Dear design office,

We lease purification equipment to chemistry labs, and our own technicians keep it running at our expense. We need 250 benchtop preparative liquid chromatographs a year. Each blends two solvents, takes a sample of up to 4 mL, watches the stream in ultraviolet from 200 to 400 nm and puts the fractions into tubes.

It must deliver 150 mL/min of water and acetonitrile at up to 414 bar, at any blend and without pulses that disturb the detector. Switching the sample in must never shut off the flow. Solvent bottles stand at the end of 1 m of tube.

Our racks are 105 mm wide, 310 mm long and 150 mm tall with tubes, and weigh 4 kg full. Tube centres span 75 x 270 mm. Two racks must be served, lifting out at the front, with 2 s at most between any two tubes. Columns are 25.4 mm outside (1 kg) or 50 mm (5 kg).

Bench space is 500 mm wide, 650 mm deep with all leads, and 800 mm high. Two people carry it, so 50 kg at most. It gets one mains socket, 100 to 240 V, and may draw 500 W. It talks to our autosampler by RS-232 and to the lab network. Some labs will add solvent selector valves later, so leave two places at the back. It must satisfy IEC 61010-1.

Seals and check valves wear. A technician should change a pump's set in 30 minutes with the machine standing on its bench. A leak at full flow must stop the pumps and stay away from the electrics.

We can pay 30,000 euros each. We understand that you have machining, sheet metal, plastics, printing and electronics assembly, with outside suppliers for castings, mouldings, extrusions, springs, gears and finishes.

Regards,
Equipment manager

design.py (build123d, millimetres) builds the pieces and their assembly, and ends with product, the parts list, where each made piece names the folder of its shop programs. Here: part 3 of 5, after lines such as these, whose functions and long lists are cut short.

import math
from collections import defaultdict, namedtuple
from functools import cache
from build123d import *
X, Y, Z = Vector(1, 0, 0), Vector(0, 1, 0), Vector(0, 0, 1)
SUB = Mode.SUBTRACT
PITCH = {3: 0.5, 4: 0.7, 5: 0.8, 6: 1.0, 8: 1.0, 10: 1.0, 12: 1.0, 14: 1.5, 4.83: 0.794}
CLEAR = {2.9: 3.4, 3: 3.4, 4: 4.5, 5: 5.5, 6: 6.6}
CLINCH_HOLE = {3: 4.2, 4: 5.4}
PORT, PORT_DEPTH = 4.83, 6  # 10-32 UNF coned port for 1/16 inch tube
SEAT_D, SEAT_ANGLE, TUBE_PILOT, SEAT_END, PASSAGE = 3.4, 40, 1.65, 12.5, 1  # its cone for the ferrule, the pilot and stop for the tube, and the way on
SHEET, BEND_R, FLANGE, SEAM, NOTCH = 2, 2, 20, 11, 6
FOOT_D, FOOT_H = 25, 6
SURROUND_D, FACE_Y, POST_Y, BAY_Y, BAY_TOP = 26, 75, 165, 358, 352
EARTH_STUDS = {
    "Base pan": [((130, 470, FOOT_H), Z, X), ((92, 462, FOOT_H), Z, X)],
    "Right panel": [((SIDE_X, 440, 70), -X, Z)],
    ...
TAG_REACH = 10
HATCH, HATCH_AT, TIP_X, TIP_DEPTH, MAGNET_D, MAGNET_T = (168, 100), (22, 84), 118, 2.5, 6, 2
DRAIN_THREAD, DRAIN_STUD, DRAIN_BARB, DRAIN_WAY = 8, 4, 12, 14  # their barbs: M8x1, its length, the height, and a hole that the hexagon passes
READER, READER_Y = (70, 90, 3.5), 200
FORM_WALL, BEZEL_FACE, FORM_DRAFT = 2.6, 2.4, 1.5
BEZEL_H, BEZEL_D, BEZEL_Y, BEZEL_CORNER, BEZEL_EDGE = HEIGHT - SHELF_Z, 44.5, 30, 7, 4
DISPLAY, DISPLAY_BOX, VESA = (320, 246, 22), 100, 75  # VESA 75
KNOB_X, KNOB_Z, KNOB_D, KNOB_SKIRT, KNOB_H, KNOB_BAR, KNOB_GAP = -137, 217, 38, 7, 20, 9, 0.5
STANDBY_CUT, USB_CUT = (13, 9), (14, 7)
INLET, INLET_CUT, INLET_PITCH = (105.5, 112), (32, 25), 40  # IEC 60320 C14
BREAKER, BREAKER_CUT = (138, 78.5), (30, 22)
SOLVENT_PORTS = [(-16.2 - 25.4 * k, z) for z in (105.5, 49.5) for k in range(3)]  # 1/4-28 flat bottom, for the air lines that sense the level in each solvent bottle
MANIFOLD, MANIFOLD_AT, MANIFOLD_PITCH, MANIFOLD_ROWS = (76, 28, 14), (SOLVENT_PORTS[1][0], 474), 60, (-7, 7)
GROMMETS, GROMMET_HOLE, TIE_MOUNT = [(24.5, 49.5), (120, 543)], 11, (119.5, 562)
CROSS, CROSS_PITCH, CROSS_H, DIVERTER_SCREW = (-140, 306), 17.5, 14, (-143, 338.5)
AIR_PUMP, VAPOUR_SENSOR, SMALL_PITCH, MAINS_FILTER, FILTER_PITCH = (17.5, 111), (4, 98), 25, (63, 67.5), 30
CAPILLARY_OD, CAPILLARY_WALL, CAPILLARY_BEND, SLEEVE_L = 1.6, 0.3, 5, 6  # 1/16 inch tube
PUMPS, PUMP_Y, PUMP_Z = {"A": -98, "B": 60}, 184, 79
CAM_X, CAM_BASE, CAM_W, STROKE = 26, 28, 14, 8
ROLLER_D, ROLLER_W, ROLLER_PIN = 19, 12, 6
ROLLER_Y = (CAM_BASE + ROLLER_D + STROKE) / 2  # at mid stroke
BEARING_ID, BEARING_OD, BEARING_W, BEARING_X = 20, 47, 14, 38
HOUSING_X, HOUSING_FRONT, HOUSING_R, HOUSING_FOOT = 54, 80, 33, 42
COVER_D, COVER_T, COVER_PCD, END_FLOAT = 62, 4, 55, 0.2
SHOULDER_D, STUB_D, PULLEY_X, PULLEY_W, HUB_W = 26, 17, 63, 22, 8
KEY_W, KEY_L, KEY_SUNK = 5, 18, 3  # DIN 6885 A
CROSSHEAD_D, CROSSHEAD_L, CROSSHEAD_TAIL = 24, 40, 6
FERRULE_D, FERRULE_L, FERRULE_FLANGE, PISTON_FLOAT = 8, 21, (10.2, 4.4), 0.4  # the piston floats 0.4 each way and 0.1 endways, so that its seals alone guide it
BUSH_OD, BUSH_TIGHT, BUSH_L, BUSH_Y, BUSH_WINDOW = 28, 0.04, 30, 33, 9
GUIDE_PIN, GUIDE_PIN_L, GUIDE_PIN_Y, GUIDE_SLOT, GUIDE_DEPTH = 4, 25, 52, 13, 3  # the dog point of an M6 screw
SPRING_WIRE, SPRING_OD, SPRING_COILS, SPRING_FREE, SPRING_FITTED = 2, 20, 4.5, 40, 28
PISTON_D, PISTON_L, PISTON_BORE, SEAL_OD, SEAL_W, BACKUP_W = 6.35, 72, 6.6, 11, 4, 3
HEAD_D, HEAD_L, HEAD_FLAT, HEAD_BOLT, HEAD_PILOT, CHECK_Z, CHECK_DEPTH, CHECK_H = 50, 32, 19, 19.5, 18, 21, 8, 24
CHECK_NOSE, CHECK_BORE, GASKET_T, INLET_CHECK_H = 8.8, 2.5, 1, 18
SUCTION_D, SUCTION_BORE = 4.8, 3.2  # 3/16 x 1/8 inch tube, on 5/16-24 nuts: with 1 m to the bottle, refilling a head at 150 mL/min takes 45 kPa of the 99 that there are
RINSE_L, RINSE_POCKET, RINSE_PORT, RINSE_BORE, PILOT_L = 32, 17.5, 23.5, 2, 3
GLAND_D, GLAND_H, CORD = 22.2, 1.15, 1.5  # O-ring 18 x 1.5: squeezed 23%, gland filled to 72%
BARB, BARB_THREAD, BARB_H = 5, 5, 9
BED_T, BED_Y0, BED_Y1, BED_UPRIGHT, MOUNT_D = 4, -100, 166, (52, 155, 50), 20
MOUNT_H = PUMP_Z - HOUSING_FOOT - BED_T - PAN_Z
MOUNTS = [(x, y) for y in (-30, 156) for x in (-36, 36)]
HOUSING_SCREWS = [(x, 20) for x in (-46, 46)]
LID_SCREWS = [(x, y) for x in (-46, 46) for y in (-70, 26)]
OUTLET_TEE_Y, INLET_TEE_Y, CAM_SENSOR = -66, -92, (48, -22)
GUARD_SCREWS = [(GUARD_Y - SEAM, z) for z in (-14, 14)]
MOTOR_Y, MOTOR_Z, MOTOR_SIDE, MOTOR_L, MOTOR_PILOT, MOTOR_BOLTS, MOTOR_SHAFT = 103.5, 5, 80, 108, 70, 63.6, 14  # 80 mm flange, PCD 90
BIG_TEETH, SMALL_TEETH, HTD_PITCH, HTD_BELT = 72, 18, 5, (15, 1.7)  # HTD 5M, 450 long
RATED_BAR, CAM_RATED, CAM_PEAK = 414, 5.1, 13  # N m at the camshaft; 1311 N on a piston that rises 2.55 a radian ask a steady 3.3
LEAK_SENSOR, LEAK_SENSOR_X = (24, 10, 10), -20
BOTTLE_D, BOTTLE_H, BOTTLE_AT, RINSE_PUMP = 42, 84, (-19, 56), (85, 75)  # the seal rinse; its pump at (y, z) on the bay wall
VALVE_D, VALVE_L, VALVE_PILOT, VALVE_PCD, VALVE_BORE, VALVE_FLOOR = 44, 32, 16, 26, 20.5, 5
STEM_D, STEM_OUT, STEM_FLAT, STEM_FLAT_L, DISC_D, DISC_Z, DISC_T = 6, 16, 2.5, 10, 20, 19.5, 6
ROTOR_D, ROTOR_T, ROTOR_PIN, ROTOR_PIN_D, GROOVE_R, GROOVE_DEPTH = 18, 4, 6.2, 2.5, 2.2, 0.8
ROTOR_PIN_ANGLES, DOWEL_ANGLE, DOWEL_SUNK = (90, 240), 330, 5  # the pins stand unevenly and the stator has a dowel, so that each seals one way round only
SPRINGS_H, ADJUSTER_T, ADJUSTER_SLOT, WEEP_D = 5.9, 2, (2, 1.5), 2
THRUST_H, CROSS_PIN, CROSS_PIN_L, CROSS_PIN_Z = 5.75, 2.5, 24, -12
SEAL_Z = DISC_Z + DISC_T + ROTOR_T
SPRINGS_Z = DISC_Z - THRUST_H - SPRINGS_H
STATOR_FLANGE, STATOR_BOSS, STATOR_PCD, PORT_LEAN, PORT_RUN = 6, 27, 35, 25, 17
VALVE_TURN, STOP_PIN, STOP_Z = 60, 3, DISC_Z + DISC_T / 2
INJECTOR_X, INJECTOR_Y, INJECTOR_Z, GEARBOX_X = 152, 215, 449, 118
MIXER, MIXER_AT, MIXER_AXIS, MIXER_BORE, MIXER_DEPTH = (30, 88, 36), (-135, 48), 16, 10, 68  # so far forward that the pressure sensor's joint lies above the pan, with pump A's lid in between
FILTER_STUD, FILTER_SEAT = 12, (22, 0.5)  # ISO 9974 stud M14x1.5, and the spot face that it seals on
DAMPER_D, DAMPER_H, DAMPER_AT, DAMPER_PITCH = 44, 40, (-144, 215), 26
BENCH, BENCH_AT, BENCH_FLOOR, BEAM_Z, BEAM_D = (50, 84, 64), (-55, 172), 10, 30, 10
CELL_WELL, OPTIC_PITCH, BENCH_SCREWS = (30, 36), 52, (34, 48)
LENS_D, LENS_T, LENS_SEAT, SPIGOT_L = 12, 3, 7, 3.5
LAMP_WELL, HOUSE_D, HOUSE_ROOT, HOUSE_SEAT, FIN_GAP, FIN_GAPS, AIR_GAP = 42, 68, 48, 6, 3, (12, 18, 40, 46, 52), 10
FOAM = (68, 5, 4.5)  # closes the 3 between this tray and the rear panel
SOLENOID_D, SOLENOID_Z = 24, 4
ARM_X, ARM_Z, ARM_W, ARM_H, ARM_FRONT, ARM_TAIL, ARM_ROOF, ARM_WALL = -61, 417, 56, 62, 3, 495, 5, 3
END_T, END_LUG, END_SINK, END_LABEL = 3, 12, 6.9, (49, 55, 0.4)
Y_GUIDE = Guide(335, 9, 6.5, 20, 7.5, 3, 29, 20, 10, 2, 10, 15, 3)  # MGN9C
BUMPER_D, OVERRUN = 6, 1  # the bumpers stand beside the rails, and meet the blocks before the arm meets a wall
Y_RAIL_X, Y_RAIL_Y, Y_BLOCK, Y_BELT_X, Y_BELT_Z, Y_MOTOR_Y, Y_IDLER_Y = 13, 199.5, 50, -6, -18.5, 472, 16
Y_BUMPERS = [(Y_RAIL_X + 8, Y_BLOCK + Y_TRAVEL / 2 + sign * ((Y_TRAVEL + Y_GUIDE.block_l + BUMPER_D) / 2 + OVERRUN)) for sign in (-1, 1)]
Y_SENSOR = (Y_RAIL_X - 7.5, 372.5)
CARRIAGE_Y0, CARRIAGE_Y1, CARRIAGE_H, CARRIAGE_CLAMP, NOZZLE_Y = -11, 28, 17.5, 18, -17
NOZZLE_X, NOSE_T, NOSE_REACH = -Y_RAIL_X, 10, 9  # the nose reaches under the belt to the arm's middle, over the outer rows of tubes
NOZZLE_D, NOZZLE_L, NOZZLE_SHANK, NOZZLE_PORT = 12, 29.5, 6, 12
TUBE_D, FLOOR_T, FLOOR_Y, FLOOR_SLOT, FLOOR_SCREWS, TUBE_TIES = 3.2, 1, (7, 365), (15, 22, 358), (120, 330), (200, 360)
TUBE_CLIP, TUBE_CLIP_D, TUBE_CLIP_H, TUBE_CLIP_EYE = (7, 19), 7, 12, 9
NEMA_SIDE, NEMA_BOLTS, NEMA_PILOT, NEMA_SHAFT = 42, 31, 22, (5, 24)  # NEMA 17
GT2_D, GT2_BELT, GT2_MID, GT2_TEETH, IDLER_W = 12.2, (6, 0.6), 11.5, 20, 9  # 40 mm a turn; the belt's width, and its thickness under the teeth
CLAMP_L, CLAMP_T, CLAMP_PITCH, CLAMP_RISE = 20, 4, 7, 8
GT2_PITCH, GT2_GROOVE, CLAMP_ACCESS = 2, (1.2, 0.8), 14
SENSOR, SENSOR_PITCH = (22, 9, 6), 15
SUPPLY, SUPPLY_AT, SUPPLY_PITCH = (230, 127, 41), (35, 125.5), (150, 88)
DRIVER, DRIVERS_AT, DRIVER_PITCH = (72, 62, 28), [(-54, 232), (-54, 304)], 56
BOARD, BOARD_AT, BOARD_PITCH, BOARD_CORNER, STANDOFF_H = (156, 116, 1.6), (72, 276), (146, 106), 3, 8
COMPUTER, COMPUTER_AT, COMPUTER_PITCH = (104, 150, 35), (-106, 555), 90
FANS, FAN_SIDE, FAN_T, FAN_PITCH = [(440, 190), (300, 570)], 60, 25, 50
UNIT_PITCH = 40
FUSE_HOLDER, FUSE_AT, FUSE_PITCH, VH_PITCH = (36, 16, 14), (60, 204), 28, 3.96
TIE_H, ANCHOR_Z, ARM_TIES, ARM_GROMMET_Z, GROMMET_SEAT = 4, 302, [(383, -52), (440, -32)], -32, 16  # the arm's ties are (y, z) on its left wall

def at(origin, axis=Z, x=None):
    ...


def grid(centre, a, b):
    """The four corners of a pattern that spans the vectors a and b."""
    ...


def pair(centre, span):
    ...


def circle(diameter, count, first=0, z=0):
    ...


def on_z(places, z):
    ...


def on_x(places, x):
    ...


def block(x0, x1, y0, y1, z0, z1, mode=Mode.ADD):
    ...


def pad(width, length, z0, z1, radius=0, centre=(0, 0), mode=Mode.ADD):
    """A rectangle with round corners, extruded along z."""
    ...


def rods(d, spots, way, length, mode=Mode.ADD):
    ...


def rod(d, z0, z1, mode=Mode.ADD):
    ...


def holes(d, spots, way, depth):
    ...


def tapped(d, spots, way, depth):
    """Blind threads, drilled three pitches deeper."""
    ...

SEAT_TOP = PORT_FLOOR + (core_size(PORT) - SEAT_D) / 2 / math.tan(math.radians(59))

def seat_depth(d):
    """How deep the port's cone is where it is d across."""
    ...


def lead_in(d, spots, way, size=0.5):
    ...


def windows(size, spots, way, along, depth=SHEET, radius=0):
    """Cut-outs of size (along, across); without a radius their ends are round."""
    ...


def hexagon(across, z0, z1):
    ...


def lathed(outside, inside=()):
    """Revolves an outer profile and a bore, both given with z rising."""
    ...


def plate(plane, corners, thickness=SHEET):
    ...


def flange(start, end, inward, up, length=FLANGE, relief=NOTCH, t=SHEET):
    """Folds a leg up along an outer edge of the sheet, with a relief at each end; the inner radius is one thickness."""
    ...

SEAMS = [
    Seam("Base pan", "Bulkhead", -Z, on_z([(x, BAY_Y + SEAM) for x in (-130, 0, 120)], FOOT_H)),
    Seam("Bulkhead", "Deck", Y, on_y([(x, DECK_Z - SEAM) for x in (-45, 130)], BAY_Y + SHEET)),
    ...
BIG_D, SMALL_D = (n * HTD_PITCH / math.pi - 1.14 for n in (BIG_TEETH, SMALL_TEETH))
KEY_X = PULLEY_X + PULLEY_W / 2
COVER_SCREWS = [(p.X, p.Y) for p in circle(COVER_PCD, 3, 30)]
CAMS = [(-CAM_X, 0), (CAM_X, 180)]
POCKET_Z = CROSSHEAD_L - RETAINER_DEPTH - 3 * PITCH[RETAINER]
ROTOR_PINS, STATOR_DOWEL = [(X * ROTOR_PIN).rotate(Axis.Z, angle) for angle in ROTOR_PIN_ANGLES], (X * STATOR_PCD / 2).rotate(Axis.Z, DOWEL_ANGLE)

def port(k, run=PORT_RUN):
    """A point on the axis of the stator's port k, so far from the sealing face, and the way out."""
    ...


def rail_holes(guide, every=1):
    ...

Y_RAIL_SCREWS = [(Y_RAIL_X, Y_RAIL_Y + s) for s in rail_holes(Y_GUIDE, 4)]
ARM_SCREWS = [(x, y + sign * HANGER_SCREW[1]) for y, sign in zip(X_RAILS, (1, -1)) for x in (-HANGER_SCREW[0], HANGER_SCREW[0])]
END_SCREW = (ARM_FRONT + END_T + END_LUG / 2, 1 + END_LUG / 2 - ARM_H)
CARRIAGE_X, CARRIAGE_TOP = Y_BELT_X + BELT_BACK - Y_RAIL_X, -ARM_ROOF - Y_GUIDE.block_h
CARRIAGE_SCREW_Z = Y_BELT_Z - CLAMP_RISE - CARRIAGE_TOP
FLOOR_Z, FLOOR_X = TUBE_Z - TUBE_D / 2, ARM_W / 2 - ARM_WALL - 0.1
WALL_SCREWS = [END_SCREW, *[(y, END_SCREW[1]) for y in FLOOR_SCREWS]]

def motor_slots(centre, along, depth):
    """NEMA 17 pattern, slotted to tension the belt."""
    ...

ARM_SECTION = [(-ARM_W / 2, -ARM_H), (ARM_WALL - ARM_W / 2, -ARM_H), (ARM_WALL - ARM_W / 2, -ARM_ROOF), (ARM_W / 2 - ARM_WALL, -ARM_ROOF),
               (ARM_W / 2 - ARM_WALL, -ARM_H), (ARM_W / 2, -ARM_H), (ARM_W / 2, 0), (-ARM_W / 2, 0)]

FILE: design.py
@cache
def make_arm():
    with BuildPart() as arm:
        plate(Plane.XZ.offset(-ARM_TAIL), ARM_SECTION, ARM_TAIL - ARM_FRONT - END_T)
        motor_slots((Y_BELT_X, Y_MOTOR_Y, -ARM_ROOF), Y, ARM_ROOF)
        holes(3, [*on_z([*Y_RAIL_SCREWS, *Y_BUMPERS], 0), *pair((*Y_SENSOR, 0), X * SENSOR_PITCH)], -Z, ARM_ROOF)
        holes(4, [(Y_BELT_X, Y_IDLER_Y, 0)], -Z, ARM_ROOF)
        holes(CLEAR[4], on_z(ARM_SCREWS, 0), -Z, ARM_ROOF)
        for sign in (-1, 1):
            with Locations(*[at(s, X * sign) for s in on_x(WALL_SCREWS, sign * ARM_W / 2)]):
                CounterSinkHole(CLEAR[3] / 2, END_SINK / 2, ARM_WALL, 90)
        holes(CLAMP_ACCESS, [(-ARM_W / 2, Y_BLOCK + CARRIAGE_CLAMP, Y_BELT_Z - CLAMP_RISE)], X, ARM_WALL)  # for the belt clamp's screws
        holes(GROMMET_HOLE, [(ARM_W / 2, Y_MOTOR_Y, ARM_GROMMET_Z)], -X, ARM_WALL)  # for the motor's lead
        holes(GROMMET_SEAT, [(ARM_W / 2, Y_MOTOR_Y, ARM_GROMMET_Z)], -X, ARM_WALL - SHEET)  # thins the wall to the grommet's groove
    return arm.part


@cache
def make_arm_floor():
    """It carries the tube, which is tied through the holes beside its left edge, and keeps fingers from the belt."""
    (front, rear), (width, first, last) = FLOOR_Y, FLOOR_SLOT
    with BuildPart() as floor:
        block(-FLOOR_X, FLOOR_X, front, rear, FLOOR_Z - FLOOR_T, FLOOR_Z)
        for sign in (-1, 1):
            flange((sign * FLOOR_X, first, FLOOR_Z), (sign * FLOOR_X, rear, FLOOR_Z), X * -sign, -Z, FLOOR_Z + ARM_H - 0.5, relief=first, t=FLOOR_T)
            holes(CLINCH_HOLE[3], on_x(WALL_SCREWS[1:], sign * FLOOR_X), X * -sign, FLOOR_T)
        windows((last - first, width), [(0, (first + last) / 2, FLOOR_Z)], -Z, Y, FLOOR_T)
        holes(2.5, [(x - FLOOR_X, y, FLOOR_Z) for x in (5.5, 10.5) for y in TUBE_TIES], -Z, FLOOR_T)
    return floor.part

@cache
def make_arm_cap():
    back, lug = ARM_FRONT + END_T, ARM_W / 2 - ARM_WALL - 0.1
    with BuildPart() as cap:
        block(-ARM_W / 2, ARM_W / 2, ARM_FRONT, back, -ARM_H, 0)
        block(-lug, lug, back, back + END_LUG, END_SCREW[1] - END_LUG / 2, END_SCREW[1] + END_LUG / 2)
        windows(END_LABEL[:2], [(0, ARM_FRONT, -ARM_H / 2)], Y, X, END_LABEL[2], 1.6)
        for sign in (-1, 1):
            tapped(3, [(sign * lug, *END_SCREW)], X * -sign, 6)
    return cap.part


@cache
def make_nozzle_carriage():
    right = Y_GUIDE.block_w / 2 + 1
    blocks = grid((0, 0, -CARRIAGE_H), X * Y_GUIDE.holes_w, Y * Y_GUIDE.holes_l)
    nozzle, front, left = Vector(NOZZLE_X, NOZZLE_Y, -CARRIAGE_H), 2 * NOZZLE_Y - CARRIAGE_Y0, NOZZLE_X - NOSE_REACH
    with BuildPart() as carriage:
        with BuildSketch(Plane.XY.offset(-CARRIAGE_H)) as outline:
            Polygon((left, front), (right, front), (right, CARRIAGE_Y1), (CARRIAGE_X, CARRIAGE_Y1), (CARRIAGE_X, CARRIAGE_Y0), (left, CARRIAGE_Y0), align=None)
            fillet(outline.vertices().sort_by_distance((CARRIAGE_X, CARRIAGE_Y0, 0))[0], 3.2)
        extrude(amount=CARRIAGE_H)
        block(left, right, front, CARRIAGE_Y0, NOSE_T - CARRIAGE_H, 0, SUB)
        block(left, CARRIAGE_X, front, CARRIAGE_Y1, NOSE_T - CARRIAGE_H, 0, SUB)
        holes(CLEAR[3], blocks, Z, CARRIAGE_H)
        holes(NOZZLE_SHANK, [nozzle], Z, NOSE_T)
        lead_in(NOZZLE_SHANK, [nozzle], Z)
        holes(3, [nozzle + Z * NOSE_T / 2], -X, NOSE_REACH)
        tapped(3, pair((CARRIAGE_X, CARRIAGE_CLAMP, CARRIAGE_SCREW_Z), Y * CLAMP_PITCH), X, 7)
        tapped(3, on_z([TUBE_CLIP], -CARRIAGE_H), Z, 6)
    return carriage.part


NOZZLE_PROFILE = [(4, -NOZZLE_L), (NOZZLE_D, 9 - NOZZLE_L), (NOZZLE_D, 0), (NOZZLE_SHANK - 0.1, 0), (NOZZLE_SHANK - 0.1, NOSE_T - 1), (NOZZLE_SHANK - 1.1, NOSE_T - 0.5)]


@cache
def make_nozzle():
    with BuildPart() as nozzle:
        lathed(NOZZLE_PROFILE)
        rod(2, -NOZZLE_L, 1 - NOZZLE_PORT, SUB)
        tapped(BARB, [(0, NOZZLE_D / 2, -NOZZLE_PORT)], -Y, BARB_THREAD + 0.5)
    return nozzle.part


@cache
def make_controller_board():
    with BuildPart() as board:
        pad(*BOARD[:2], 0, BOARD[2], BOARD_CORNER)
        holes(3.2, grid((0, 0, 0), X * BOARD_PITCH[0], Y * BOARD_PITCH[1]), Z, BOARD[2])
    return board.part


# ---------------------------------------------------------------- bought parts


@cache
def make_pan_screw(d, length):
    head, height = {2.9: (5.5, 2.4), 3: (5.6, 2.4), 4: (8, 3.1), 5: (9.5, 3.7)}[d]
    with BuildPart() as screw:
        lathed([(0.8 * d, -length), (d, 0.4 - length), (d, 0), (head, 0), (head, 0.45 * height), (0.85 * head, 0.8 * height), (0.6 * head, height)])
        for size in ((d, d / 5), (d / 5, d)):
            pad(*size, height / 2, height, mode=SUB)
    return screw.part


def key_socket(across, top, depth):
    with BuildSketch(Plane.XY.offset(top)) as outline:
        RegularPolygon(across / 2, 6, major_radius=False)
    extrude(outline.sketch, -depth, mode=SUB)


@cache
def make_socket_screw(d, length):
    head, key = {3: (5.5, 2.5), 4: (7, 3), 5: (8.5, 4), 6: (10, 5)}[d]
    with BuildPart() as screw:
        lathed([(0.8 * d, -length), (d, 0.4 - length), (d, 0), (head, 0), (head, 0.9 * d), (0.9 * head, d)])
        key_socket(key, d, 0.55 * d)
    return screw.part


@cache
def make_flat_screw():
    with BuildPart() as screw:
        lathed([(3, -8), (3, -1.86), (6.7, 0)])
        key_socket(2, 0, 1.3)
    return screw.part


@cache
def make_set_screw(d, length):
    with BuildPart() as screw:
        lathed([(0.75 * d, -length), (d, 0.4 - length), (d, 0)])
        key_socket(d / 2, 0, 2)
    return screw.part


@cache
def make_nut(d, across, height):
    with BuildPart() as nut:
        hexagon(across, 0, height)
        rod(d, 0, height, SUB)
    return nut.part


@cache
def make_lock_nut(d):
    across, steel, collar, height = {4: (7, 3.2, 6.6, 5), 5: (8, 4.7, 7.5, 6.2)}[d]
    with BuildPart() as nut:
        hexagon(across, 0, steel)
        lathed([(collar, steel), (collar - 1, height)])
        rod(d, 0, height, SUB)
    return nut.part


@cache
def make_clinch_nut(d):
    body, height = {3: (6.3, 1.5), 4: (7.9, 2)}[d]
    with BuildPart() as nut:
        lathed([(CLINCH_HOLE[d], -0.9), (CLINCH_HOLE[d], 0), (body, 0), (body, height)], [(d, -0.9), (d, height)])
    return nut.part


@cache
def make_ring(outside, bore, height):
    with BuildPart() as ring:
        lathed([(outside, 0), (outside, height)], [(bore, 0), (bore, height)])
    return ring.part


@cache
def make_pin(d, length):
    with BuildPart() as pin:
        lathed([(0.8 * d, 0), (d, d / 10), (d, length - d / 10), (0.8 * d, length)])
    return pin.part


@cache
def make_magnet():
    with BuildPart() as magnet:
        rod(MAGNET_D, 0, MAGNET_T)
        chamfer(magnet.edges().filter_by(GeomType.CIRCLE), 0.2)
    return magnet.part


@cache
def make_foot():
    with BuildPart() as foot:
        lathed([(FOOT_D - 4, -FOOT_H), (FOOT_D, 0)])
    return foot.part


@cache
def make_key():
    with BuildPart() as key:
        with BuildSketch():
            SlotOverall(KEY_L, KEY_W)
        extrude(amount=KEY_W)
    return key.part


@cache
def make_rubber_mount():
    with BuildPart() as mount:
        lathed([(MOUNT_D, 0), (MOUNT_D, 2), (MOUNT_D - 3, MOUNT_H / 2), (MOUNT_D, MOUNT_H - 2), (MOUNT_D, MOUNT_H), (5, MOUNT_H), (5, MOUNT_H + 12)])
        rod(5, 0, 7.5, SUB)
    return mount.part


PUMP_MOTOR_HOLES = grid((0, 0, 0), X * MOTOR_BOLTS, Y * MOTOR_BOLTS)


@cache
def make_pump_motor():
    with BuildPart() as motor:
        pad(MOTOR_SIDE, MOTOR_SIDE, -12, 0, 7)
        pad(MOTOR_SIDE - 1, MOTOR_SIDE - 1, 22 - MOTOR_L, -12, 18)
        rod(MOTOR_SIDE - 8, -MOTOR_L, 22 - MOTOR_L)  # encoder cover
        rod(MOTOR_PILOT, 0, 3)
        rod(60.6, -80, -14, SUB)
        rod(MOTOR_SHAFT + 0.1, -84, 3, SUB)
        holes(5, PUMP_MOTOR_HOLES, -Z, 10)
    return motor.part


@cache
def make_pump_rotor():
    with BuildPart() as rotor:
        rod(MOTOR_SHAFT - 0.02, -83.9, 35)
        rod(60, -79, -15)
        windows((KEY_L, KEY_W), [(0, MOTOR_SHAFT / 2, KEY_X - HOUSING_X + BED_T)], -Y, Z, KEY_SUNK)
    return rotor.part


def teeth(d, count, groove, z0, z1):
    holes(groove, circle(d - 0.35 * groove, count, 0, z0), Z, z1 - z0)


@cache
def make_cam_pulley():
    with BuildPart() as pulley:
        lathed([(BIG_D, 0), (BIG_D, PULLEY_W), (BIG_D - 14, PULLEY_W), (BIG_D - 14, 6), (30, 6), (30, PULLEY_W + HUB_W)], [(STUB_D, 0), (STUB_D, PULLEY_W + HUB_W)])
        teeth(BIG_D, BIG_TEETH, 3, 0, PULLEY_W)
        block(-KEY_W / 2, KEY_W / 2, 0, STUB_D / 2 + 2.3, 0, PULLEY_W + HUB_W, SUB)
        holes(4, [(0, 0, PULLEY_W + HUB_W / 2)], X, 15)
        holes(8, [(0, 44, 0)], Z, 6)  # index hole for the cam sensor
    return pulley.part


@cache
def make_motor_pulley():
    with BuildPart() as pulley:
        lathed([(24, -HUB_W), (24, 0), (33, 0), (33, 1.5), (SMALL_D, 1.5), (SMALL_D, PULLEY_W - 1.5), (33, PULLEY_W - 1.5), (33, PULLEY_W)], [(MOTOR_SHAFT, -HUB_W), (MOTOR_SHAFT, PULLEY_W)])
        teeth(SMALL_D, SMALL_TEETH, 3, 1.5, PULLEY_W - 1.5)
        block(-KEY_W / 2, KEY_W / 2, 0, MOTOR_SHAFT / 2 + 2.3, -HUB_W, PULLEY_W, SUB)
        holes(4, [(0, 0, -HUB_W / 2)], X, 12)
    return pulley.part


@cache
def make_belt(first, second, centres, width, thickness):
    """A closed belt round two pulleys, the second along +x; its teeth are left out."""
    lean = math.degrees(math.acos((first - second) / 2 / centres))
    with BuildPart() as belt:
        with BuildSketch(Plane.XY.offset(-width / 2)):
            for extra, mode in ((thickness, Mode.ADD), (0, SUB)):
                a, b, far = first / 2 + extra, second / 2 + extra, X * centres
                up, down = X.rotate(Axis.Z, lean), X.rotate(Axis.Z, -lean)
                with BuildLine():
                    ThreePointArc(up * a, X * -a, down * a)
                    Line(down * a, far + down * b)
                    ThreePointArc(far + down * b, far + X * b, far + up * b)
                    Line(far + up * b, up * a)
                make_face(mode=mode)
        extrude(amount=width, dir=Z)
    return belt.part


@cache
def make_piston():
    """The crowned back of its ferrule bears on the floor of the crosshead's pocket."""
    flange_d, flange_t = FERRULE_FLANGE
    with BuildPart() as piston:
        lathed([(5, 0), (flange_d, 0.2), (flange_d, flange_t), (FERRULE_D, flange_t), (FERRULE_D, FERRULE_L), (PISTON_D, FERRULE_L), (PISTON_D, PISTON_L - 0.8), (PISTON_D - 1, PISTON_L)])
    return piston.part


@cache
def make_guide_pin():
    with BuildPart() as pin:
        lathed([(GUIDE_PIN, -GUIDE_PIN_L), (GUIDE_PIN, GUIDE_DEPTH - GUIDE_PIN_L), (6, GUIDE_DEPTH + 0.5 - GUIDE_PIN_L), (6, 0), (10, 0), (10, 5.4), (9, 6)])
        key_socket(5, 6, 3.3)
    return pin.part


@cache
def make_barb():
    with BuildPart() as barb:
        lathed([(BARB, -BARB_THREAD), (BARB, 0), (2, 0), (2, BARB_H - 3), (2.6, BARB_H - 3), (1.7, BARB_H)])
        hexagon(7, 0, 3)
        rod(1.3, -BARB_THREAD, BARB_H, SUB)
    return barb.part


@cache
def make_drain_barb():
    with BuildPart() as barb:
        lathed([(DRAIN_THREAD, -DRAIN_STUD), (DRAIN_THREAD, 0), (5, 0), (5, DRAIN_BARB - 4), (5.8, DRAIN_BARB - 4), (4.7, DRAIN_BARB)])
        hexagon(10, 0, 3)
        rod(4, -DRAIN_STUD, DRAIN_BARB, SUB)
    return barb.part


@cache
def make_foam_strip():
    with BuildPart() as strip:
        pad(*FOAM[:2], 0, FOAM[2])
    return strip.part


@cache
def make_o_ring():
    with BuildPart() as ring:
        Torus((HEAD_PILOT + CORD) / 2, CORD / 2)
    return ring.part


CHECK_FLOOR = CHECK_DEPTH + 3 * PITCH[10]
SEALING_NOSE = [(CHECK_NOSE, GASKET_T - CHECK_FLOOR), (CHECK_NOSE, 1.5 - CHECK_DEPTH), (10, 1.5 - CHECK_DEPTH)]


@cache
def make_check_valve(height, nut):
    """Its nose squeezes a gasket on the floor of the port; the ball and seat inside are left out."""
    with BuildPart() as valve:
        lathed([*SEALING_NOSE, (10, height - 8), (nut - 2, height - 8), (nut - 2, height)])
        hexagon(14, 2, 11)
        hexagon(nut, height - 6, height)
        rod(CHECK_BORE, -CHECK_FLOOR, height, SUB)
    return valve.part


TEE_H, TEE_PORTS = 11, [(Vector(-17, -9, 5.5), -X), (Vector(17, -9, 5.5), X), (Vector(9, 11, 5.5), Y)]
INLET_TEE_PORTS = [*[(Vector(x, -18, TEE_H / 2), -Y) for x, _ in CAMS], TEE_PORTS[2]]


@cache
def make_outlet_tee():
    with BuildPart() as tee:
        pad(26, 21, 0, TEE_H, 2, (0, -3.5))
        for mouth, way in TEE_PORTS:
            rods(7, [mouth], -way, 5)
            holes(3.2, [mouth], -way, 6)
        rod(CLEAR[4], 0, TEE_H, SUB)
    return tee.part


@cache
def make_inlet_tee():
    """Its branches lie in line with the heads, so that each tube has one easy bend."""
    with BuildPart() as tee:
        pad(2 * CAM_X + 12, 12, 0, TEE_H, 2, (0, -8))
        pad(22, 20, 0, TEE_H, 2, (4, -3))
        for mouth, way in INLET_TEE_PORTS:
            rods(9, [mouth], -way, 5)
            holes(SUCTION_D, [mouth], -way, 6)
        rod(4, 0, TEE_H, SUB)
    return tee.part


NUT_TOP, RELIEF_H = 7, 32


def port_screw():
    """A 10-32 nut with its ferrule, which lies in the port's cone."""
    lathed([(1.9, -seat_depth(1.9)), (SEAT_D, -SEAT_TOP), (SEAT_D, -5), (PORT, -5), (PORT, NUT_TOP)])
    hexagon(6.35, 3, NUT_TOP)


@cache
def make_compression_nut(bore=1.6, luer=False):
    with BuildPart() as nut:
        port_screw()
        if luer:
            lathed([(2.2, NUT_TOP), (2.2, 27), (6, 28), (7.5, 30), (7.5, 35), (6, 35), (6, 38), (7.5, 38), (7.5, 40)])
        if bore:
            rod(bore, -SEAT_END, 40, SUB)
    return nut.part


@cache
def make_relief_valve():
    with BuildPart() as valve:
        port_screw()
        lathed([(11, NUT_TOP), (11, RELIEF_H - 6), (6, RELIEF_H - 4), (6, RELIEF_H)])
        hexagon(11, NUT_TOP, NUT_TOP + 6)
        rod(PASSAGE, -SEAT_END, NUT_TOP, SUB)
        rod(3.2, RELIEF_H - 4, RELIEF_H, SUB)
    return valve.part


DAMPER_HOLES, DAMPER_PORTS = pair((0, 0, 0), Y * DAMPER_PITCH), pair((0, 0, DAMPER_H + NUT_TOP), Y * DAMPER_PITCH)


@cache
def make_pulse_damper():
    with BuildPart() as damper:
        lathed([(DAMPER_D, 0), (DAMPER_D, DAMPER_H - 1), (DAMPER_D - 2, DAMPER_H)])
        rods(7, DAMPER_PORTS, -Z, NUT_TOP)
        holes(CAPILLARY_OD, DAMPER_PORTS, -Z, NUT_TOP)
        holes(4, DAMPER_HOLES, Z, 7)
    return damper.part


@cache
def make_outlet_filter():
    with BuildPart() as cartridge:
        lathed([(14, -FILTER_STUD), (14, 0), (7, 0), (7, 16)])
        hexagon(17, 0, 9)
        rod(1.6, -FILTER_STUD, 16, SUB)
    return cartridge.part


@cache
def make_mixing_element():
    with BuildPart() as element:
        pad(MIXER_BORE - 0.4, 0.8, 0, 2)
        for k in range(13):
            with Locations(Location((0, 0, 2 + 4 * k + 1.9), (0, 0, 90 * (k + 1)))):
                Box(MIXER_BORE - 0.4, 0.8, 4.2)
    return element.part


@cache
def make_pressure_sensor():
    with BuildPart() as sensor:
        lathed([*SEALING_NOSE, (10, 2), (19, 2), (19, 44), (10, 46), (10, 54)])
        hexagon(19, 2, 10)
        rod(CHECK_BORE, -CHECK_FLOOR, 1 - CHECK_DEPTH, SUB)
    return sensor.part


NEMA_HOLES = grid((0, 0, 0), X * NEMA_BOLTS, Y * NEMA_BOLTS)
GEARBOX_L, GEARBOX_SHAFT = 30, 17


@cache
def make_stepper(length):
    with BuildPart() as motor:
        pad(NEMA_SIDE, NEMA_SIDE, -length, 0, 5)
        rod(NEMA_PILOT, 0, 2)
        rod(22.4, 6 - length, -6, SUB)
        rod(NEMA_SHAFT[0] + 0.1, -10, 2, SUB)
        holes(3, NEMA_HOLES, -Z, 5)
        block(-8, 8, NEMA_SIDE / 2, NEMA_SIDE / 2 + 4, 1 - length, 9 - length)  # keyed socket
    return motor.part


@cache
def make_stepper_rotor(length):
    d, out = NEMA_SHAFT
    with BuildPart() as rotor:
        lathed([(22, 6.1 - length), (22, -6.1), (d - 0.02, -6.1), (d - 0.02, out)])
        block(d / 2 - 0.5, d, -d, d, 4, out, SUB)
    return rotor.part


@cache
def make_gear_motor():
    with BuildPart() as motor:
        pad(NEMA_SIDE, NEMA_SIDE, -GEARBOX_L - 34, -GEARBOX_L, 5)
        lathed([(32, -GEARBOX_L), (32, 0), (VALVE_PILOT, 0), (VALVE_PILOT, SHEET)])
        rod(STEM_D + 0.1, -12, SHEET, SUB)
        holes(3, circle(VALVE_PCD, 4, 45), -Z, 7)
    return motor.part


@cache
def make_gear_shaft():
    with BuildPart() as shaft:
        rod(STEM_D - 0.02, -11.9, GEARBOX_SHAFT)
        block(STEM_FLAT, STEM_D, -STEM_D, STEM_D, 6, GEARBOX_SHAFT, SUB)
    return shaft.part


COUPLING_L, COUPLING_SCREWS = 24, (4, 20)


@cache
def make_coupling():
    with BuildPart() as coupling:
        bellows = [(d, 8 + k) for k, d in enumerate((14, 18, 14, 18, 14, 18, 14, 18, 14))]
        lathed([(19, 0), (19, 8), *bellows, (19, COUPLING_L - 8), (19, COUPLING_L)], [(STEM_D, 0), (STEM_D, 8), (13, 8), (13, COUPLING_L - 8), (STEM_D, COUPLING_L - 8), (STEM_D, COUPLING_L)])
        holes(4, [(0, 0, z) for z in COUPLING_SCREWS], X, 10)
    return coupling.part


@cache
def make_gt2_pulley():
    with BuildPart() as pulley:
        lathed([(16, 0), (16, 8), (GT2_D, 8), (GT2_D, 15), (16, 15), (16, 16)], [(NEMA_SHAFT[0], 0), (NEMA_SHAFT[0], 16)])
        teeth(GT2_D, GT2_TEETH, 1.1, 8, 15)
        holes(3, [(0, 0, 3.5)], X, 8)
    return pulley.part


@cache
def make_idler():
    with BuildPart() as wheel:
        lathed([(18, 0.25), (18, 1), (GT2_D, 1), (GT2_D, 8), (18, 8), (18, IDLER_W - 0.25)], [(8.1, 0.25), (8.1, IDLER_W - 0.25)])
    return wheel.part


@cache
def make_rail(guide):
    spots = [(x, 0, guide.height) for x in rail_holes(guide)]
    with BuildPart() as rail:
        pad(guide.length, guide.width, 0, guide.height)
        holes(1.6, [(-guide.length / 2, y, guide.height - 2.2) for y in (-guide.width / 2, guide.width / 2)], X, guide.length)
        holes(3.5, spots, -Z, guide.height)
        holes(6, spots, -Z, guide.height - guide.head_z)
    return rail.part


def block_holes(guide):
    return grid((0, 0, guide.block_h), X * guide.holes_l, Y * guide.holes_w)


@cache
def make_guide_block(guide):
    with BuildPart() as runner:
        pad(guide.block_l, guide.block_w, guide.gap, guide.block_h, 0.5)
        pad(guide.block_l, guide.width + 0.1, 0, guide.height + 0.05, mode=SUB)
        rods(1.5, [(-guide.block_l / 2, y, guide.height - 2.2) for y in (-guide.width / 2, guide.width / 2)], X, guide.block_l)
        holes(3, block_holes(guide), -Z, guide.thread)
    return runner.part


@cache
def make_bumper():
    with BuildPart() as bumper:
        lathed([(3, -5), (3, 0), (BUMPER_D, 0), (BUMPER_D, 5.5), (BUMPER_D - 1, 6)])
    return bumper.part


@cache
def make_sensor():
    with BuildPart() as sensor:
        pad(*SENSOR[:2], 0, SENSOR[2], 1)
        holes(CLEAR[3], pair((0, 0, 0), X * SENSOR_PITCH), Z, SENSOR[2])
        holes(2, [(0, -SENSOR[1] / 2, SENSOR[2] - 1.5)], Y, 0.6)
    return sensor.part


def case(size, spots, depth=7, corner=2):
    """The case of a bought unit on its mounting face z = 0, with its tapped holes."""
    pad(size[0], size[1], 0, size[2], corner)
    holes(4, spots, Z, depth)


DISPLAY_BACK = FACE_Y - BEZEL_Y - BEZEL_FACE - 0.8 - DISPLAY[2]
DISPLAY_HOLES = grid((0, 0, 0), X * VESA, Y * VESA)
SUPPLY_HOLES = grid((0, 0, 0), X * SUPPLY_PITCH[0], Y * SUPPLY_PITCH[1])
DRIVER_HOLES, COMPUTER_HOLES, UNIT_HOLES = pair((0, 0, 0), X * DRIVER_PITCH), pair((0, 0, 0), Y * COMPUTER_PITCH), pair((0, 0, 0), Y * UNIT_PITCH)
SMALL_HOLES, FILTER_HOLES = pair((0, 0, 0), Y * SMALL_PITCH), pair((0, 0, 0), Y * FILTER_PITCH)
FAN_HOLES, CROSS_HOLES = grid((0, 0, 0), X * FAN_PITCH, Y * FAN_PITCH), pair((0, 0, 0), Y * CROSS_PITCH)
DIVERTER_HOLE = [Vector(DIVERTER_SCREW[0] - CROSS[0], DIVERTER_SCREW[1] - CROSS[1], 0)]


@cache
def make_display():
    with BuildPart() as display:
        pad(*DISPLAY[:2], DISPLAY_BACK, DISPLAY_BACK + DISPLAY[2], 2)
        case((DISPLAY_BOX, DISPLAY_BOX, DISPLAY_BACK), DISPLAY_HOLES)
    return display.part


@cache
def make_power_supply():
    with BuildPart() as supply:
        case(SUPPLY, SUPPLY_HOLES)
        pad(40, 14, SUPPLY[2], SUPPLY[2] + 10, 1, (-85, -45))  # mains terminals, covered
        pad(120, 14, SUPPLY[2], SUPPLY[2] + 10, 1, (20, 50))  # 24 V terminals
        windows((50, 3), [(x, -8, SUPPLY[2]) for x in range(-40, 101, 10)], -Z, Y, 1)
    return supply.part


FUSE_HOLES = pair((0, 0, 0), X * FUSE_PITCH)


@cache
def make_fuse_holder():
    with BuildPart() as holder:
        pad(*FUSE_HOLDER[:2], 0, FUSE_HOLDER[2], 2)
        pad(19, 5, FUSE_HOLDER[2], FUSE_HOLDER[2] + 12, 1)  # the blade fuse
        holes(3, FUSE_HOLES, Z, 6)
    return holder.part


@cache
def make_pump_driver():
    with BuildPart() as driver:
        case(DRIVER, DRIVER_HOLES)
        windows((34, 3), [(x, 8, DRIVER[2]) for x in range(-28, 29, 7)], -Z, Y, 6)
        pad(64, 10, DRIVER[2], DRIVER[2] + 6, 1, (0, -22))  # plug-in terminals
    return driver.part


@cache
def make_computer():
    with BuildPart() as computer:
        case(COMPUTER, COMPUTER_HOLES)
        windows((110, 3), [(x, 12, COMPUTER[2]) for x in range(-42, 43, 7)], -Z, Y, 5)
    return computer.part


@cache
def make_shelf_unit(size, window=0):
    with BuildPart() as unit:
        case(size, UNIT_HOLES, corner=3)
        if window:
            rods(LENS_D - 0.05, [(size[0] / 2, 0, BEAM_Z)], X, SPIGOT_L)
            holes(window, [(size[0] / 2 + SPIGOT_L, 0, BEAM_Z)], -X, 2 * SPIGOT_L)
    return unit.part


def optic_flange(width):
    pad(width, OPTIC_PITCH + 10, 0, 3, 3)
    holes(CLEAR[3], pair((0, 0, 0), Y * OPTIC_PITCH), Z, 3)


@cache
def make_lamp():
    with BuildPart() as lamp:
        optic_flange(LAMP_WELL + 6)
        lathed([(16, -50), (29, -45), (29, -10), (LAMP_WELL - 0.2, -10), (LAMP_WELL - 0.2, 0), (24, 0), (24, 14)])
    return lamp.part


@cache
def make_lens():
    with BuildPart() as lens:
        rod(LENS_D - 0.1, 0, LENS_T)
    return lens.part


@cache
def make_flow_cell():
    """Two 1/4-28 ports on top; the light crosses along x."""
    with BuildPart() as cell:
        optic_flange(CELL_WELL[0] + 6)
        pad(CELL_WELL[0] - 0.2, CELL_WELL[1] - 0.2, -48, 0, 8.5)
        rods(9, pair((0, 0, 3), Y * 22), Z, 10)
        holes(3.2, pair((0, 0, 13), Y * 22), -Z, 8)
        holes(6, [(-CELL_WELL[0], 0, BEAM_Z - BENCH[2])], X, 2 * CELL_WELL[0])
    return cell.part


@cache
def make_fan():
    with BuildPart() as fan:
        case((FAN_SIDE, FAN_SIDE, FAN_T), FAN_HOLES, FAN_T, 4)
        rod(FAN_SIDE - 3, 0, FAN_T, SUB)
        rod(24, 1, FAN_T)
        pad(FAN_SIDE - 1, 3, FAN_T - 2, FAN_T)
        for k in range(7):
            with Locations(Rot(0, 0, 360 * k / 7) * Pos(19, 0, 11) * Rot(40, 0, 0)):
                Box(16, 15, 1)
    return fan.part


@cache
def make_reader():
    with BuildPart() as reader:
        pad(*READER[:2], 0, READER[2], 5)
    return reader.part


@cache
def make_air_pump():
    with BuildPart() as pump:
        pad(30, 36, 0, 24, 2, (9, 0))
        holes(4, SMALL_HOLES, Z, 9)
    return pump.part


MANIFOLD_HOLES = pair((0, 0, 0), X * MANIFOLD_PITCH)
MANIFOLD_BARBS = [Vector(x - MANIFOLD_AT[0], MANIFOLD_ROWS[k // 3], MANIFOLD[2] + 6) for k, (x, _) in enumerate(SOLVENT_PORTS)]


@cache
def make_level_manifold():
    with BuildPart() as manifold:
        case(MANIFOLD, MANIFOLD_HOLES)
        rods(2.6, MANIFOLD_BARBS, -Z, 6)
    return manifold.part


RINSE_PUMP_PORTS = pair((-18, 0, 26), Y * 12)


@cache
def make_rinse_pump():
    with BuildPart() as pump:
        case((36, 36, 18), SMALL_HOLES, 9)
        lathed([(32, 18), (32, 32), (28, 34)])
        rods(5, RINSE_PUMP_PORTS, X, 8)
    return pump.part


BOTTLE_PORTS = circle(14, 3, -30, BOTTLE_H)  # dip tube, vent and overflow, return


@cache
def make_rinse_bottle():
    with BuildPart() as bottle:
        lathed([(BOTTLE_D - 4, 0), (BOTTLE_D, 2), (BOTTLE_D, BOTTLE_H - 22), (24, BOTTLE_H - 14), (28, BOTTLE_H - 14), (28, BOTTLE_H)],
               [(0, 0), (0, 2), (BOTTLE_D - 3, 2), (BOTTLE_D - 3, BOTTLE_H - 23), (20, BOTTLE_H - 15), (20, BOTTLE_H - 2), (0, BOTTLE_H - 2), (0, BOTTLE_H)])
        holes(TUBE_D, BOTTLE_PORTS, -Z, 2)
    return bottle.part


@cache
def make_leak_sensor():
    with BuildPart() as sensor:
        pad(*LEAK_SENSOR[:2], 0, LEAK_SENSOR[2], 1)
    return sensor.part


@cache
def make_tube_clip():
    with BuildPart() as clip:
        lathed([(3, -5), (3, 0), (TUBE_CLIP_D, 0), (TUBE_CLIP_D, TUBE_CLIP_H - 0.5), (TUBE_CLIP_D - 1, TUBE_CLIP_H)])
        holes(TUBE_D, [(0, -TUBE_CLIP_D, TUBE_CLIP_EYE)], Y, 2 * TUBE_CLIP_D)
    return clip.part


@cache
def make_vapour_sensor():
    with BuildPart() as sensor:
        case((12, 34, 12), SMALL_HOLES, 9)
        rod(9, 12, 20)
    return sensor.part


@cache
def make_mains_filter():
    with BuildPart() as unit:
        case((38, 42, 24), FILTER_HOLES)
    return unit.part


@cache
def make_diverter():
    with BuildPart() as valve:
        pad(28, 56, 0, 24, 2, (0, 12))
        rods(SOLENOID_D, [(0, SOLENOID_Z, 24)], Z, 26)
        holes(3, CROSS_HOLES, Z, 7)
        holes(4, DIVERTER_HOLE, Z, 9)
    return valve.part


@cache
def make_panel_socket(pitch, mouth, depth):
    """Screwed behind a panel by two M3 ears; its nose stands in the panel's cut-out."""
    with BuildPart() as socket:
        pad(pitch + 8, min(mouth[1] + 3, 14), 0, 5, 2)
        pad(mouth[0] - 0.3, mouth[1] - 0.3, -SHEET, depth, 1)
        pad(mouth[0] - 3, mouth[1] - 3, -SHEET, 8, mode=SUB)
        if mouth == USB_CUT:
            block(-5, 5, 0.2, 1.6, -1, 8)
        holes(3, pair((0, 0, 0), X * pitch), Z, 5)
    return socket.part


@cache
def make_mains_inlet():
    with BuildPart() as inlet:
        pad(INLET_PITCH + 8, 12, 0, 5, 3)
        pad(*INLET_CUT, -SHEET - 1.5, 20, 1)
        pad(24.5, 16.5, -SHEET - 1.5, 13, 3, mode=SUB)
        for x, y in ((-7, -2), (7, -2), (0, 2)):
            pad(2, 4, 0, 13, centre=(x, y))
        holes(3, pair((0, 0, 0), X * INLET_PITCH), Z, 5)
    return inlet.part


def snap_in(cut, rim, depth):
    """A body that snaps into a panel whose outer face is z = 0."""
    pad(cut[0] + 2 * rim, cut[1] + 2 * rim, 0, 1.5, 1)
    pad(cut[0] - 0.2, cut[1] - 0.2, -depth, 0, 0.5)
    for sign in (-1, 1):
        side = sign * (cut[0] / 2 - 0.2)
        plate(Plane.XZ.offset(-1.5), [(side, -SHEET - 0.05), (side + sign * 0.7, -SHEET - 0.05), (side, -SHEET - 5)], 3)


@cache
def make_standby_switch():
    with BuildPart() as switch:
        snap_in(STANDBY_CUT, 1, 14)
        plate(Plane.XZ.offset(-3.5), [(-5, 1), (5, 1), (5, 2), (0, 2.6), (-5, 4.5)], 7)
    return switch.part


@cache
def make_front_usb():
    with BuildPart() as socket:
        snap_in(USB_CUT, 0.6, 20)
        pad(12.5, 5.1, -8, 1.5, mode=SUB)
        block(-5.5, 5.5, 0.3, 2.1, -8, 0.5)
    return socket.part


@cache
def make_breaker():
    with BuildPart() as breaker:
        snap_in(BREAKER_CUT, 3, 32)
    return breaker.part


@cache
def make_breaker_rocker():
    with BuildPart() as rocker:
        plate(Plane.XZ.offset(-10), [(-12, 1.5), (12, 1.5), (12, 7), (0, 4), (-12, 3)], 20)
    return rocker.part


@cache
def make_union(d, thread, height):
    """A bulkhead union with its fingertight nut; z = 0 is the panel's outer face."""
    with BuildPart() as union:
        lathed([(thread, -9), (thread, 0), (d, 0), (d, 4), (0.75 * d, 5), (0.75 * d, height - 1), (0.6 * d, height)], [(3.2, -9), (3.2, height)])
    return union.part


@cache
def make_plate_fitting():
    with BuildPart() as fitting:
        pad(14, 21, 0, 8, 5)
        rod(10, -9, 0)
        rod(SUCTION_BORE, -9, 8, SUB)
        rod(7, 3, 8, SUB)
    return fitting.part


@cache
def make_aux_socket():
    with BuildPart() as socket:
        lathed([(10, -14), (10, 0), (18, 0), (18, 2), (14, 2), (14, 6), (11, 6), (11, 1)])
    return socket.part


@cache
def make_tube_support():
    with BuildPart() as support:
        lathed([(6, -8), (6, 0), (13, 0), (13, 11), (10, 13)])
        holes(4.4, [(-8, 0, 7)], X, 16)
    return support.part


CROSS_PORTS = [(Vector(x, y, CROSS_H / 2), Vector(x, y, 0).normalized()) for x, y in ((17, 17), (17, -17), (-17, 17))]


@cache
def make_waste_cross():
    with BuildPart() as cross:
        pad(26, 27, 0, CROSS_H - 5, 6)
        for spoke in circle(2, 4, 45):
            rods(CROSS_H - 1.5, [spoke * 4 + Z * CROSS_H / 2], spoke, 8)
        rods(6.5, CROSS_HOLES, Z, CROSS_H)
        for mouth, way in CROSS_PORTS[:2]:
            rods(9, [mouth], -way, 10)
        for mouth, way in CROSS_PORTS:
            holes(3.2, [mouth], -way, 14)
        holes(CLEAR[3], CROSS_HOLES, Z, CROSS_H)
        mouth, way = CROSS_PORTS[2]
        holes(6, [mouth], -way, 14)
    return cross.part


@cache
def make_cross_plug():
    with BuildPart() as plug:
        lathed([(6, -6), (6, 3), (9, 3), (9, 13)])
    return plug.part


@cache
def make_earth_tag():
    with BuildPart() as tag:
        rod(9, 0, 1)
        pad(2 * TAG_REACH + 4, 6.3, 0, 1, 1)
        pad(6.3, TAG_REACH + 2, 0, 1, 1, (0, TAG_REACH / 2 + 1))
        rod(4.3, 0, 1, SUB)
    return tag.part


@cache
def make_grommet(bore):
    with BuildPart() as grommet:
        lathed([(14, -SHEET - 1.5), (14, -SHEET), (GROMMET_HOLE, -SHEET), (GROMMET_HOLE, 0), (14, 0), (13, 1.5)], [(bore, -SHEET - 1.5), (bore, 1.5)])
    return grommet.part

@cache
def make_tie_mount():
    with BuildPart() as mount:
        pad(13, 13, 0, TIE_H, 1)
        block(-7, 7, -2, 2, 1, 2.6, SUB)
    return mount.part


@cache
def make_round_plug():
    with BuildPart() as plug:
        lathed([(7, 0), (9, 12), (15, 16), (15, 42), (13, 42), (13, 52), (11.5, 52), (11.5, 44)])
    return plug.part


@cache
def make_tube_end():
    with BuildPart() as end:
        lathed([(5, 0), (8, 8), (8, 18), (13, 20), (13, 40), (9, 42), (9, 62)], [(3.2, 0), (3.2, 62)])
    return end.part


# ---------------------------------------------------------------- where each copy lies, and how it goes in

PLACES, BODIES, JOINS = defaultdict(list), defaultdict(list, frame=[]), []
JOINTS, COUPLES, FOLLOWERS, SPRINGS, STOPS, DRIVES = [], [], [], [], [], []


class Group:
    """Pieces that are put together aside. Places and ways are given in the group's own frame."""

    def __init__(self, name, frame=Location(), body="frame"):
        self.name, self.frame, self.body, self.steps = name, frame, body, []

    def point(self, p):
        return (self.frame * Location(Vector(p))).position

    def way(self, v):
        return self.point(v) - self.frame.position

    def step(self, names, way=None, travel=60, **more):
        self.steps.append({"put": names, **({"from": self.way(way), "travel": travel} if way is not None else {}), **more})

    def place(self, piece, places, body=None):
        first = len(PLACES[piece])
        PLACES[piece] += [self.frame * p for p in places]
        names = [f"{piece}-{k + 1}" for k in range(first, len(PLACES[piece]))]
        BODIES[body or self.body] += names
        return names

    def put(self, piece, places=Location(), way=None, travel=60, body=None, join=None, **more):
        names = self.place(piece, places if isinstance(places, list) else [places], body)
        self.step(names, way, travel, **more)
        JOINS.extend([name, *join] for name in names if join)
        return names if isinstance(places, list) else names[0]

    def put_unit(self, fixed, moving, place, way, body, travel=60, turn=0):
        """The fixed and the moving part of one bought unit."""
        names = self.place(fixed, [place]) + self.place(moving, [place * Rot(0, 0, turn)], body)
        self.step(names, way, travel)
        return names

    def screw(self, piece, spots, way, body=None, travel=25):
        return self.put(piece, [at(s, way) for s in spots], way, travel, body)

    def take(self, other, way=None, travel=60, **more):
        self.steps.append({"group": other.name, "steps": other.steps})
        self.step([f"@{other.name}"], way, travel, **more)

    def fasten(self, outer, *inner):
        for s in SEAMS:
            if s.outer == outer and s.inner in inner:
                self.screw(s.screw, s.spots, s.way)


def panel(piece):
    """A piece of sheet with its clinch nuts and earth studs pressed in."""
    group = Group(piece.lower())
    name = group.put(piece)
    for s in SEAMS:
        if s.inner == piece and s.nuts:
            group.put(f"Clinch nut M{s.size}", [at(Vector(p) - s.way * (s.grip + SHEET), -s.way) for p in s.spots], -s.way, 5, join=(name, "press"))
    for spot, way, tabs in EARTH_STUDS.get(piece, ()):
        stud = at(spot, way, tabs)
        group.put("Earth stud" if piece == "Base pan" else "Panel stud", stud, -way, 15, join=(name, "press"))
        group.put("Earth tag", stud * Pos(0, 0, SHEET), way, 15)
        group.put("Lock nut M4", stud * Pos(0, 0, SHEET + 1), way, 15)
    return group


def drained(piece, frame, outlet):
    """A tray or funnel with a barb screwed into its underside."""
    group = Group(piece.lower(), frame)
    group.put(piece)
    group.screw("Drain barb", [outlet], -Z, travel=10)
    return group


def joint(name, kind, on, group, point, axis, **more):
    JOINTS.append({"name": name, "type": kind, "on": on, "moves": name, "at": group.point(point), "axis": group.way(axis), **more})


def build_piston(pump, tag, side, x, camshaft):
    """One crosshead with its piston, spring, rinse body and head."""
    name = f"piston {tag}{side}"
    along = lambda y: at((x, -y, 0), -Y, X)
    slider = Group(f"crosshead {tag}{side}", pump.frame * along(ROLLER_Y), name)
    crosshead = slider.put("Crosshead")
    roller = slider.put("Track roller", at((-ROLLER_W / 2, 0, 0), X), -Z, 30)
    slider.put("Roller pin", at((-11, 0, 0), X), X, 30, join=(crosshead, "press"))
    slider.put("Piston", Pos(0, 0, POCKET_Z), Z, 15)
    slider.put("Piston retainer", Pos(0, 0, CROSSHEAD_L), Z, PISTON_L)
    pump.take(slider, -Y, 90)
    pin = pump.put("Guide pin", Pos(x, -GUIDE_PIN_Y, HOUSING_R + SHEET), Z, 30)
    spring = pump.put("Return spring", along(ROLLER_Y + CROSSHEAD_L), -Y, 70)

    rinse = Group(f"rinse body {tag}{side}", pump.frame * along(HOUSING_FRONT))
    body = rinse.put("Rinse body")
    rinse.put("Rinse seal", Pos(0, 0, RINSE_POCKET), -Z, 30, join=(body, "press"))
    rinse.put("Spring seat", Pos(0, 0, RINSE_POCKET - 2), -Z, 30)
    rinse.put("Backup ring", Pos(0, 0, RINSE_L - 2 - BACKUP_W), Z, 10)
    for way in (Y, -Y):
        rinse.put("Hose barb", at(way * HEAD_D / 2 + Z * RINSE_PORT, way), way, 10)
    pump.take(rinse, -Y, 60)

    head = Group(f"head {tag}{side}", pump.frame * along(HOUSING_FRONT + RINSE_L))
    cylinder = head.put("Pump head")
    head.put("Piston seal", Pos(0, 0, -2), -Z, 10, join=(cylinder, "press"))
    head.put("Head O-ring", Pos(0, 0, -GLAND_H / 2), -Z, 10)
    for piece, way in (("Outlet valve", Y), ("Inlet valve", -Y)):
        head.put("Valve gasket", at(way * (HEAD_FLAT - CHECK_FLOOR) + Z * CHECK_Z, way), way, 15)
        head.put(piece, at(way * HEAD_FLAT + Z * CHECK_Z, way), way, 15)
    pump.take(head, -Y, 30)
    pump.screw("Socket screw M6x80", pair((x, -HOUSING_FRONT - RINSE_L - HEAD_L, 0), X * 2 * HEAD_BOLT), -Y, travel=85)

    free = (GUIDE_SLOT - GUIDE_PIN) / 2
    joint(name, "slide", "frame", pump, (x, -GUIDE_PIN_Y, 0), -Y, range=[-free, free])
    STOPS.extend({"joint": name, "at": end, "between": [crosshead, pin]} for end in (-free, free))
    FOLLOWERS.append({"joint": name, "between": [roller, camshaft], "toward": -1})
    seat = ROLLER_Y + CROSSHEAD_L
    SPRINGS.append({"copy": spring, "from": [name, pump.point((x, -seat, 0))], "to": ["frame", pump.point((x, -seat - SPRING_FITTED, 0))]})


def build_pump(tag):
    """The cam chamber is packed with grease, which the bearings' seals keep in."""
    pump = Group(f"pump {tag}", Pos(PUMPS[tag], PUMP_Y, PUMP_Z))
    cam, rotor = f"pump {tag}", f"motor {tag}"
    along = lambda x, y=0, z=0: at((x, y, z), X, Y)
    housing = pump.put("Pump housing")
    pump.put("Bush", [at((x, -BUSH_Y, 0), -Y, X) for x, _ in CAMS], -Y, 50, join=(housing, "press"))
    camshaft = pump.put("Camshaft", along(0), X, 110, cam)
    for way, cover in ((-X, "Blind cover"), (X, "Bearing cover")):
        seat = at(way * BEARING_X, way)
        outer, inner = pump.put_unit("Bearing outer ring", "Bearing inner ring", seat, way, cam)
        JOINS.append([inner, camshaft, "press"])
        pump.put(cover, at(way * HOUSING_X, way, Y * way.X), way, 45)
        pump.screw("Socket screw M4x10", on_x(COVER_SCREWS, way.X * (HOUSING_X + COVER_T)), way)
    lid = HOUSING_R + SHEET
    pump.put("Pump lid", Pos(0, 0, HOUSING_R), Z)
    pump.screw("Pan screw M4x8", on_z(LID_SCREWS, lid), Z)
    for side, (x, _) in enumerate(CAMS, 1):
        build_piston(pump, tag, side, x, camshaft)
    pump.put("Outlet tee", Pos(0, OUTLET_TEE_Y, lid), Z)
    pump.screw("Socket screw M4x20", [(0, OUTLET_TEE_Y, lid + TEE_H)], Z)
    pump.put("Optical sensor", at((*CAM_SENSOR, lid), Z, Y), Z)
    pump.screw("Socket screw M3x12", pair((*CAM_SENSOR, lid + SENSOR[2]), Y * SENSOR_PITCH), Z)

    bed = Group(f"bed {tag}", pump.frame)
    under = -HOUSING_FOOT - BED_T
    bed.put("Pump bed")
    bed.put("Inlet tee", Pos(0, INLET_TEE_Y, under - TEE_H), -Z)
    bed.screw("Socket screw M4x12", [(0, INLET_TEE_Y, -HOUSING_FOOT)], Z)
    bed.put("Rubber mount", [Pos(x, y, under - MOUNT_H) for x, y in MOUNTS[2:]], -Z, 15)
    bed.put("Lock nut M5", [Pos(x, y, -HOUSING_FOOT) for x, y in MOUNTS[2:]], Z, 12)
    pump.take(bed, -Z, 120)
    pump.screw("Socket screw M5x12", on_z(HOUSING_SCREWS, under), -Z)
    pump.put("Rubber mount", [Pos(x, y, under - MOUNT_H) for x, y in MOUNTS[:2]], -Z, 15)

    motor = pump.put_unit("Pump motor", "Pump rotor", along(HOUSING_X - BED_T, MOTOR_Y, MOTOR_Z), -X, rotor, 45)
    pump.screw("Socket screw M5x12", grid((HOUSING_X, MOTOR_Y, MOTOR_Z), Y * MOTOR_BOLTS, Z * MOTOR_BOLTS), X)
    pulleys = []
    for piece, y, z, d, hub, body in (("Cam pulley", 0, 0, STUB_D, PULLEY_W + HUB_W / 2, cam), ("Motor pulley", MOTOR_Y, MOTOR_Z, MOTOR_SHAFT, -HUB_W / 2, rotor)):
        pump.put("Key", at((KEY_X, y, z + d / 2 - KEY_SUNK), Z, X), Z, 8, body)
        pulleys.append(pump.put(piece, along(PULLEY_X, y, z), X, 40, body))
        pump.screw("Set screw M4x5", [(PULLEY_X + hub, y + (d - 0.02) / 2 + 5, z)], Y, body, 10)
    belt = pump.put("Pump belt", at((KEY_X, 0, 0), X, (0, MOTOR_Y, MOTOR_Z)), in_place="wound")
    pump.put("Pulley guard", way=X, travel=50)
    pump.screw("Pan screw M4x8", on_x(GUARD_SCREWS, HOUSING_X + SHEET), X)

    joint(cam, "hinge", "frame", pump, (0, 0, 0), X)
    joint(rotor, "hinge", "frame", pump, (0, MOTOR_Y, MOTOR_Z), X)
    COUPLES.append({"follows": rotor, "drive": cam, "between": pulleys[::-1], "belt": belt})
    DRIVES.append({"joint": cam, "by": motor, "rated": CAM_RATED, "peak": CAM_PEAK, "speed": 2250})
    return pump


def build_valve(name, frame, fittings):
    """A shear valve that makes before it breaks: disc springs press the rotor on the stator, and a pin in the stem's notch ends its turn."""
    valve = Group(f"{name} valve", frame)
    turn = Rot(0, 0, VALVE_TURN)
    body = valve.put("Valve body")
    valve.put("Spring adjuster", Pos(0, 0, SPRINGS_Z - ADJUSTER_T), Z, 40)
    valve.put("Disc springs", Pos(0, 0, SPRINGS_Z), Z, 30)
    valve.put("Thrust bearing", Pos(0, 0, DISC_Z - THRUST_H), Z, 30)
    stem = valve.put("Valve stem", turn, Z, 55, name)
    valve.put("Rotor pin", [turn * Pos(p + Z * (SEAL_Z - 9)) for p in ROTOR_PINS], Z, 15, name, (stem, "press"))
    pin = valve.put("Stop pin", at((0, 6.5, STOP_Z), Y), Y, 20, join=(body, "press"))
    rotor = valve.put("Valve rotor", turn * Pos(0, 0, SEAL_Z - ROTOR_T), Z, 15, name)
    valve.put("Stator dowel", Pos(STATOR_DOWEL + Z * (VALVE_L - DOWEL_SUNK)), Z, 15, join=(body, "press"))
    stator = valve.put("Valve stator", Pos(0, 0, SEAL_Z), Z, 10)
    valve.screw("Socket screw M4x12", circle(STATOR_PCD, 3, 30, VALVE_L + STATOR_FLANGE), Z)
    for k, piece in fittings.items():
        mouth, way = port(k)
        valve.put(piece, at(mouth + Z * SEAL_Z, way), way, 15)
    joint(name, "hinge", "frame", valve, (0, 0, 0), Z, range=[0, VALVE_TURN], holds_by=[rotor, stator])
    STOPS.extend({"joint": name, "at": end, "between": [stem, pin]} for end in (0, VALVE_TURN))
    return valve


PRIME_FRAME = at((KNOB_X, FACE_Y + SHEET, KNOB_Z), Y, X)
INJECTOR_FRAME = at((INJECTOR_X, INJECTOR_Y, INJECTOR_Z), X, Y)
FLAT_WAY = X.rotate(Axis.Z, VALVE_TURN)
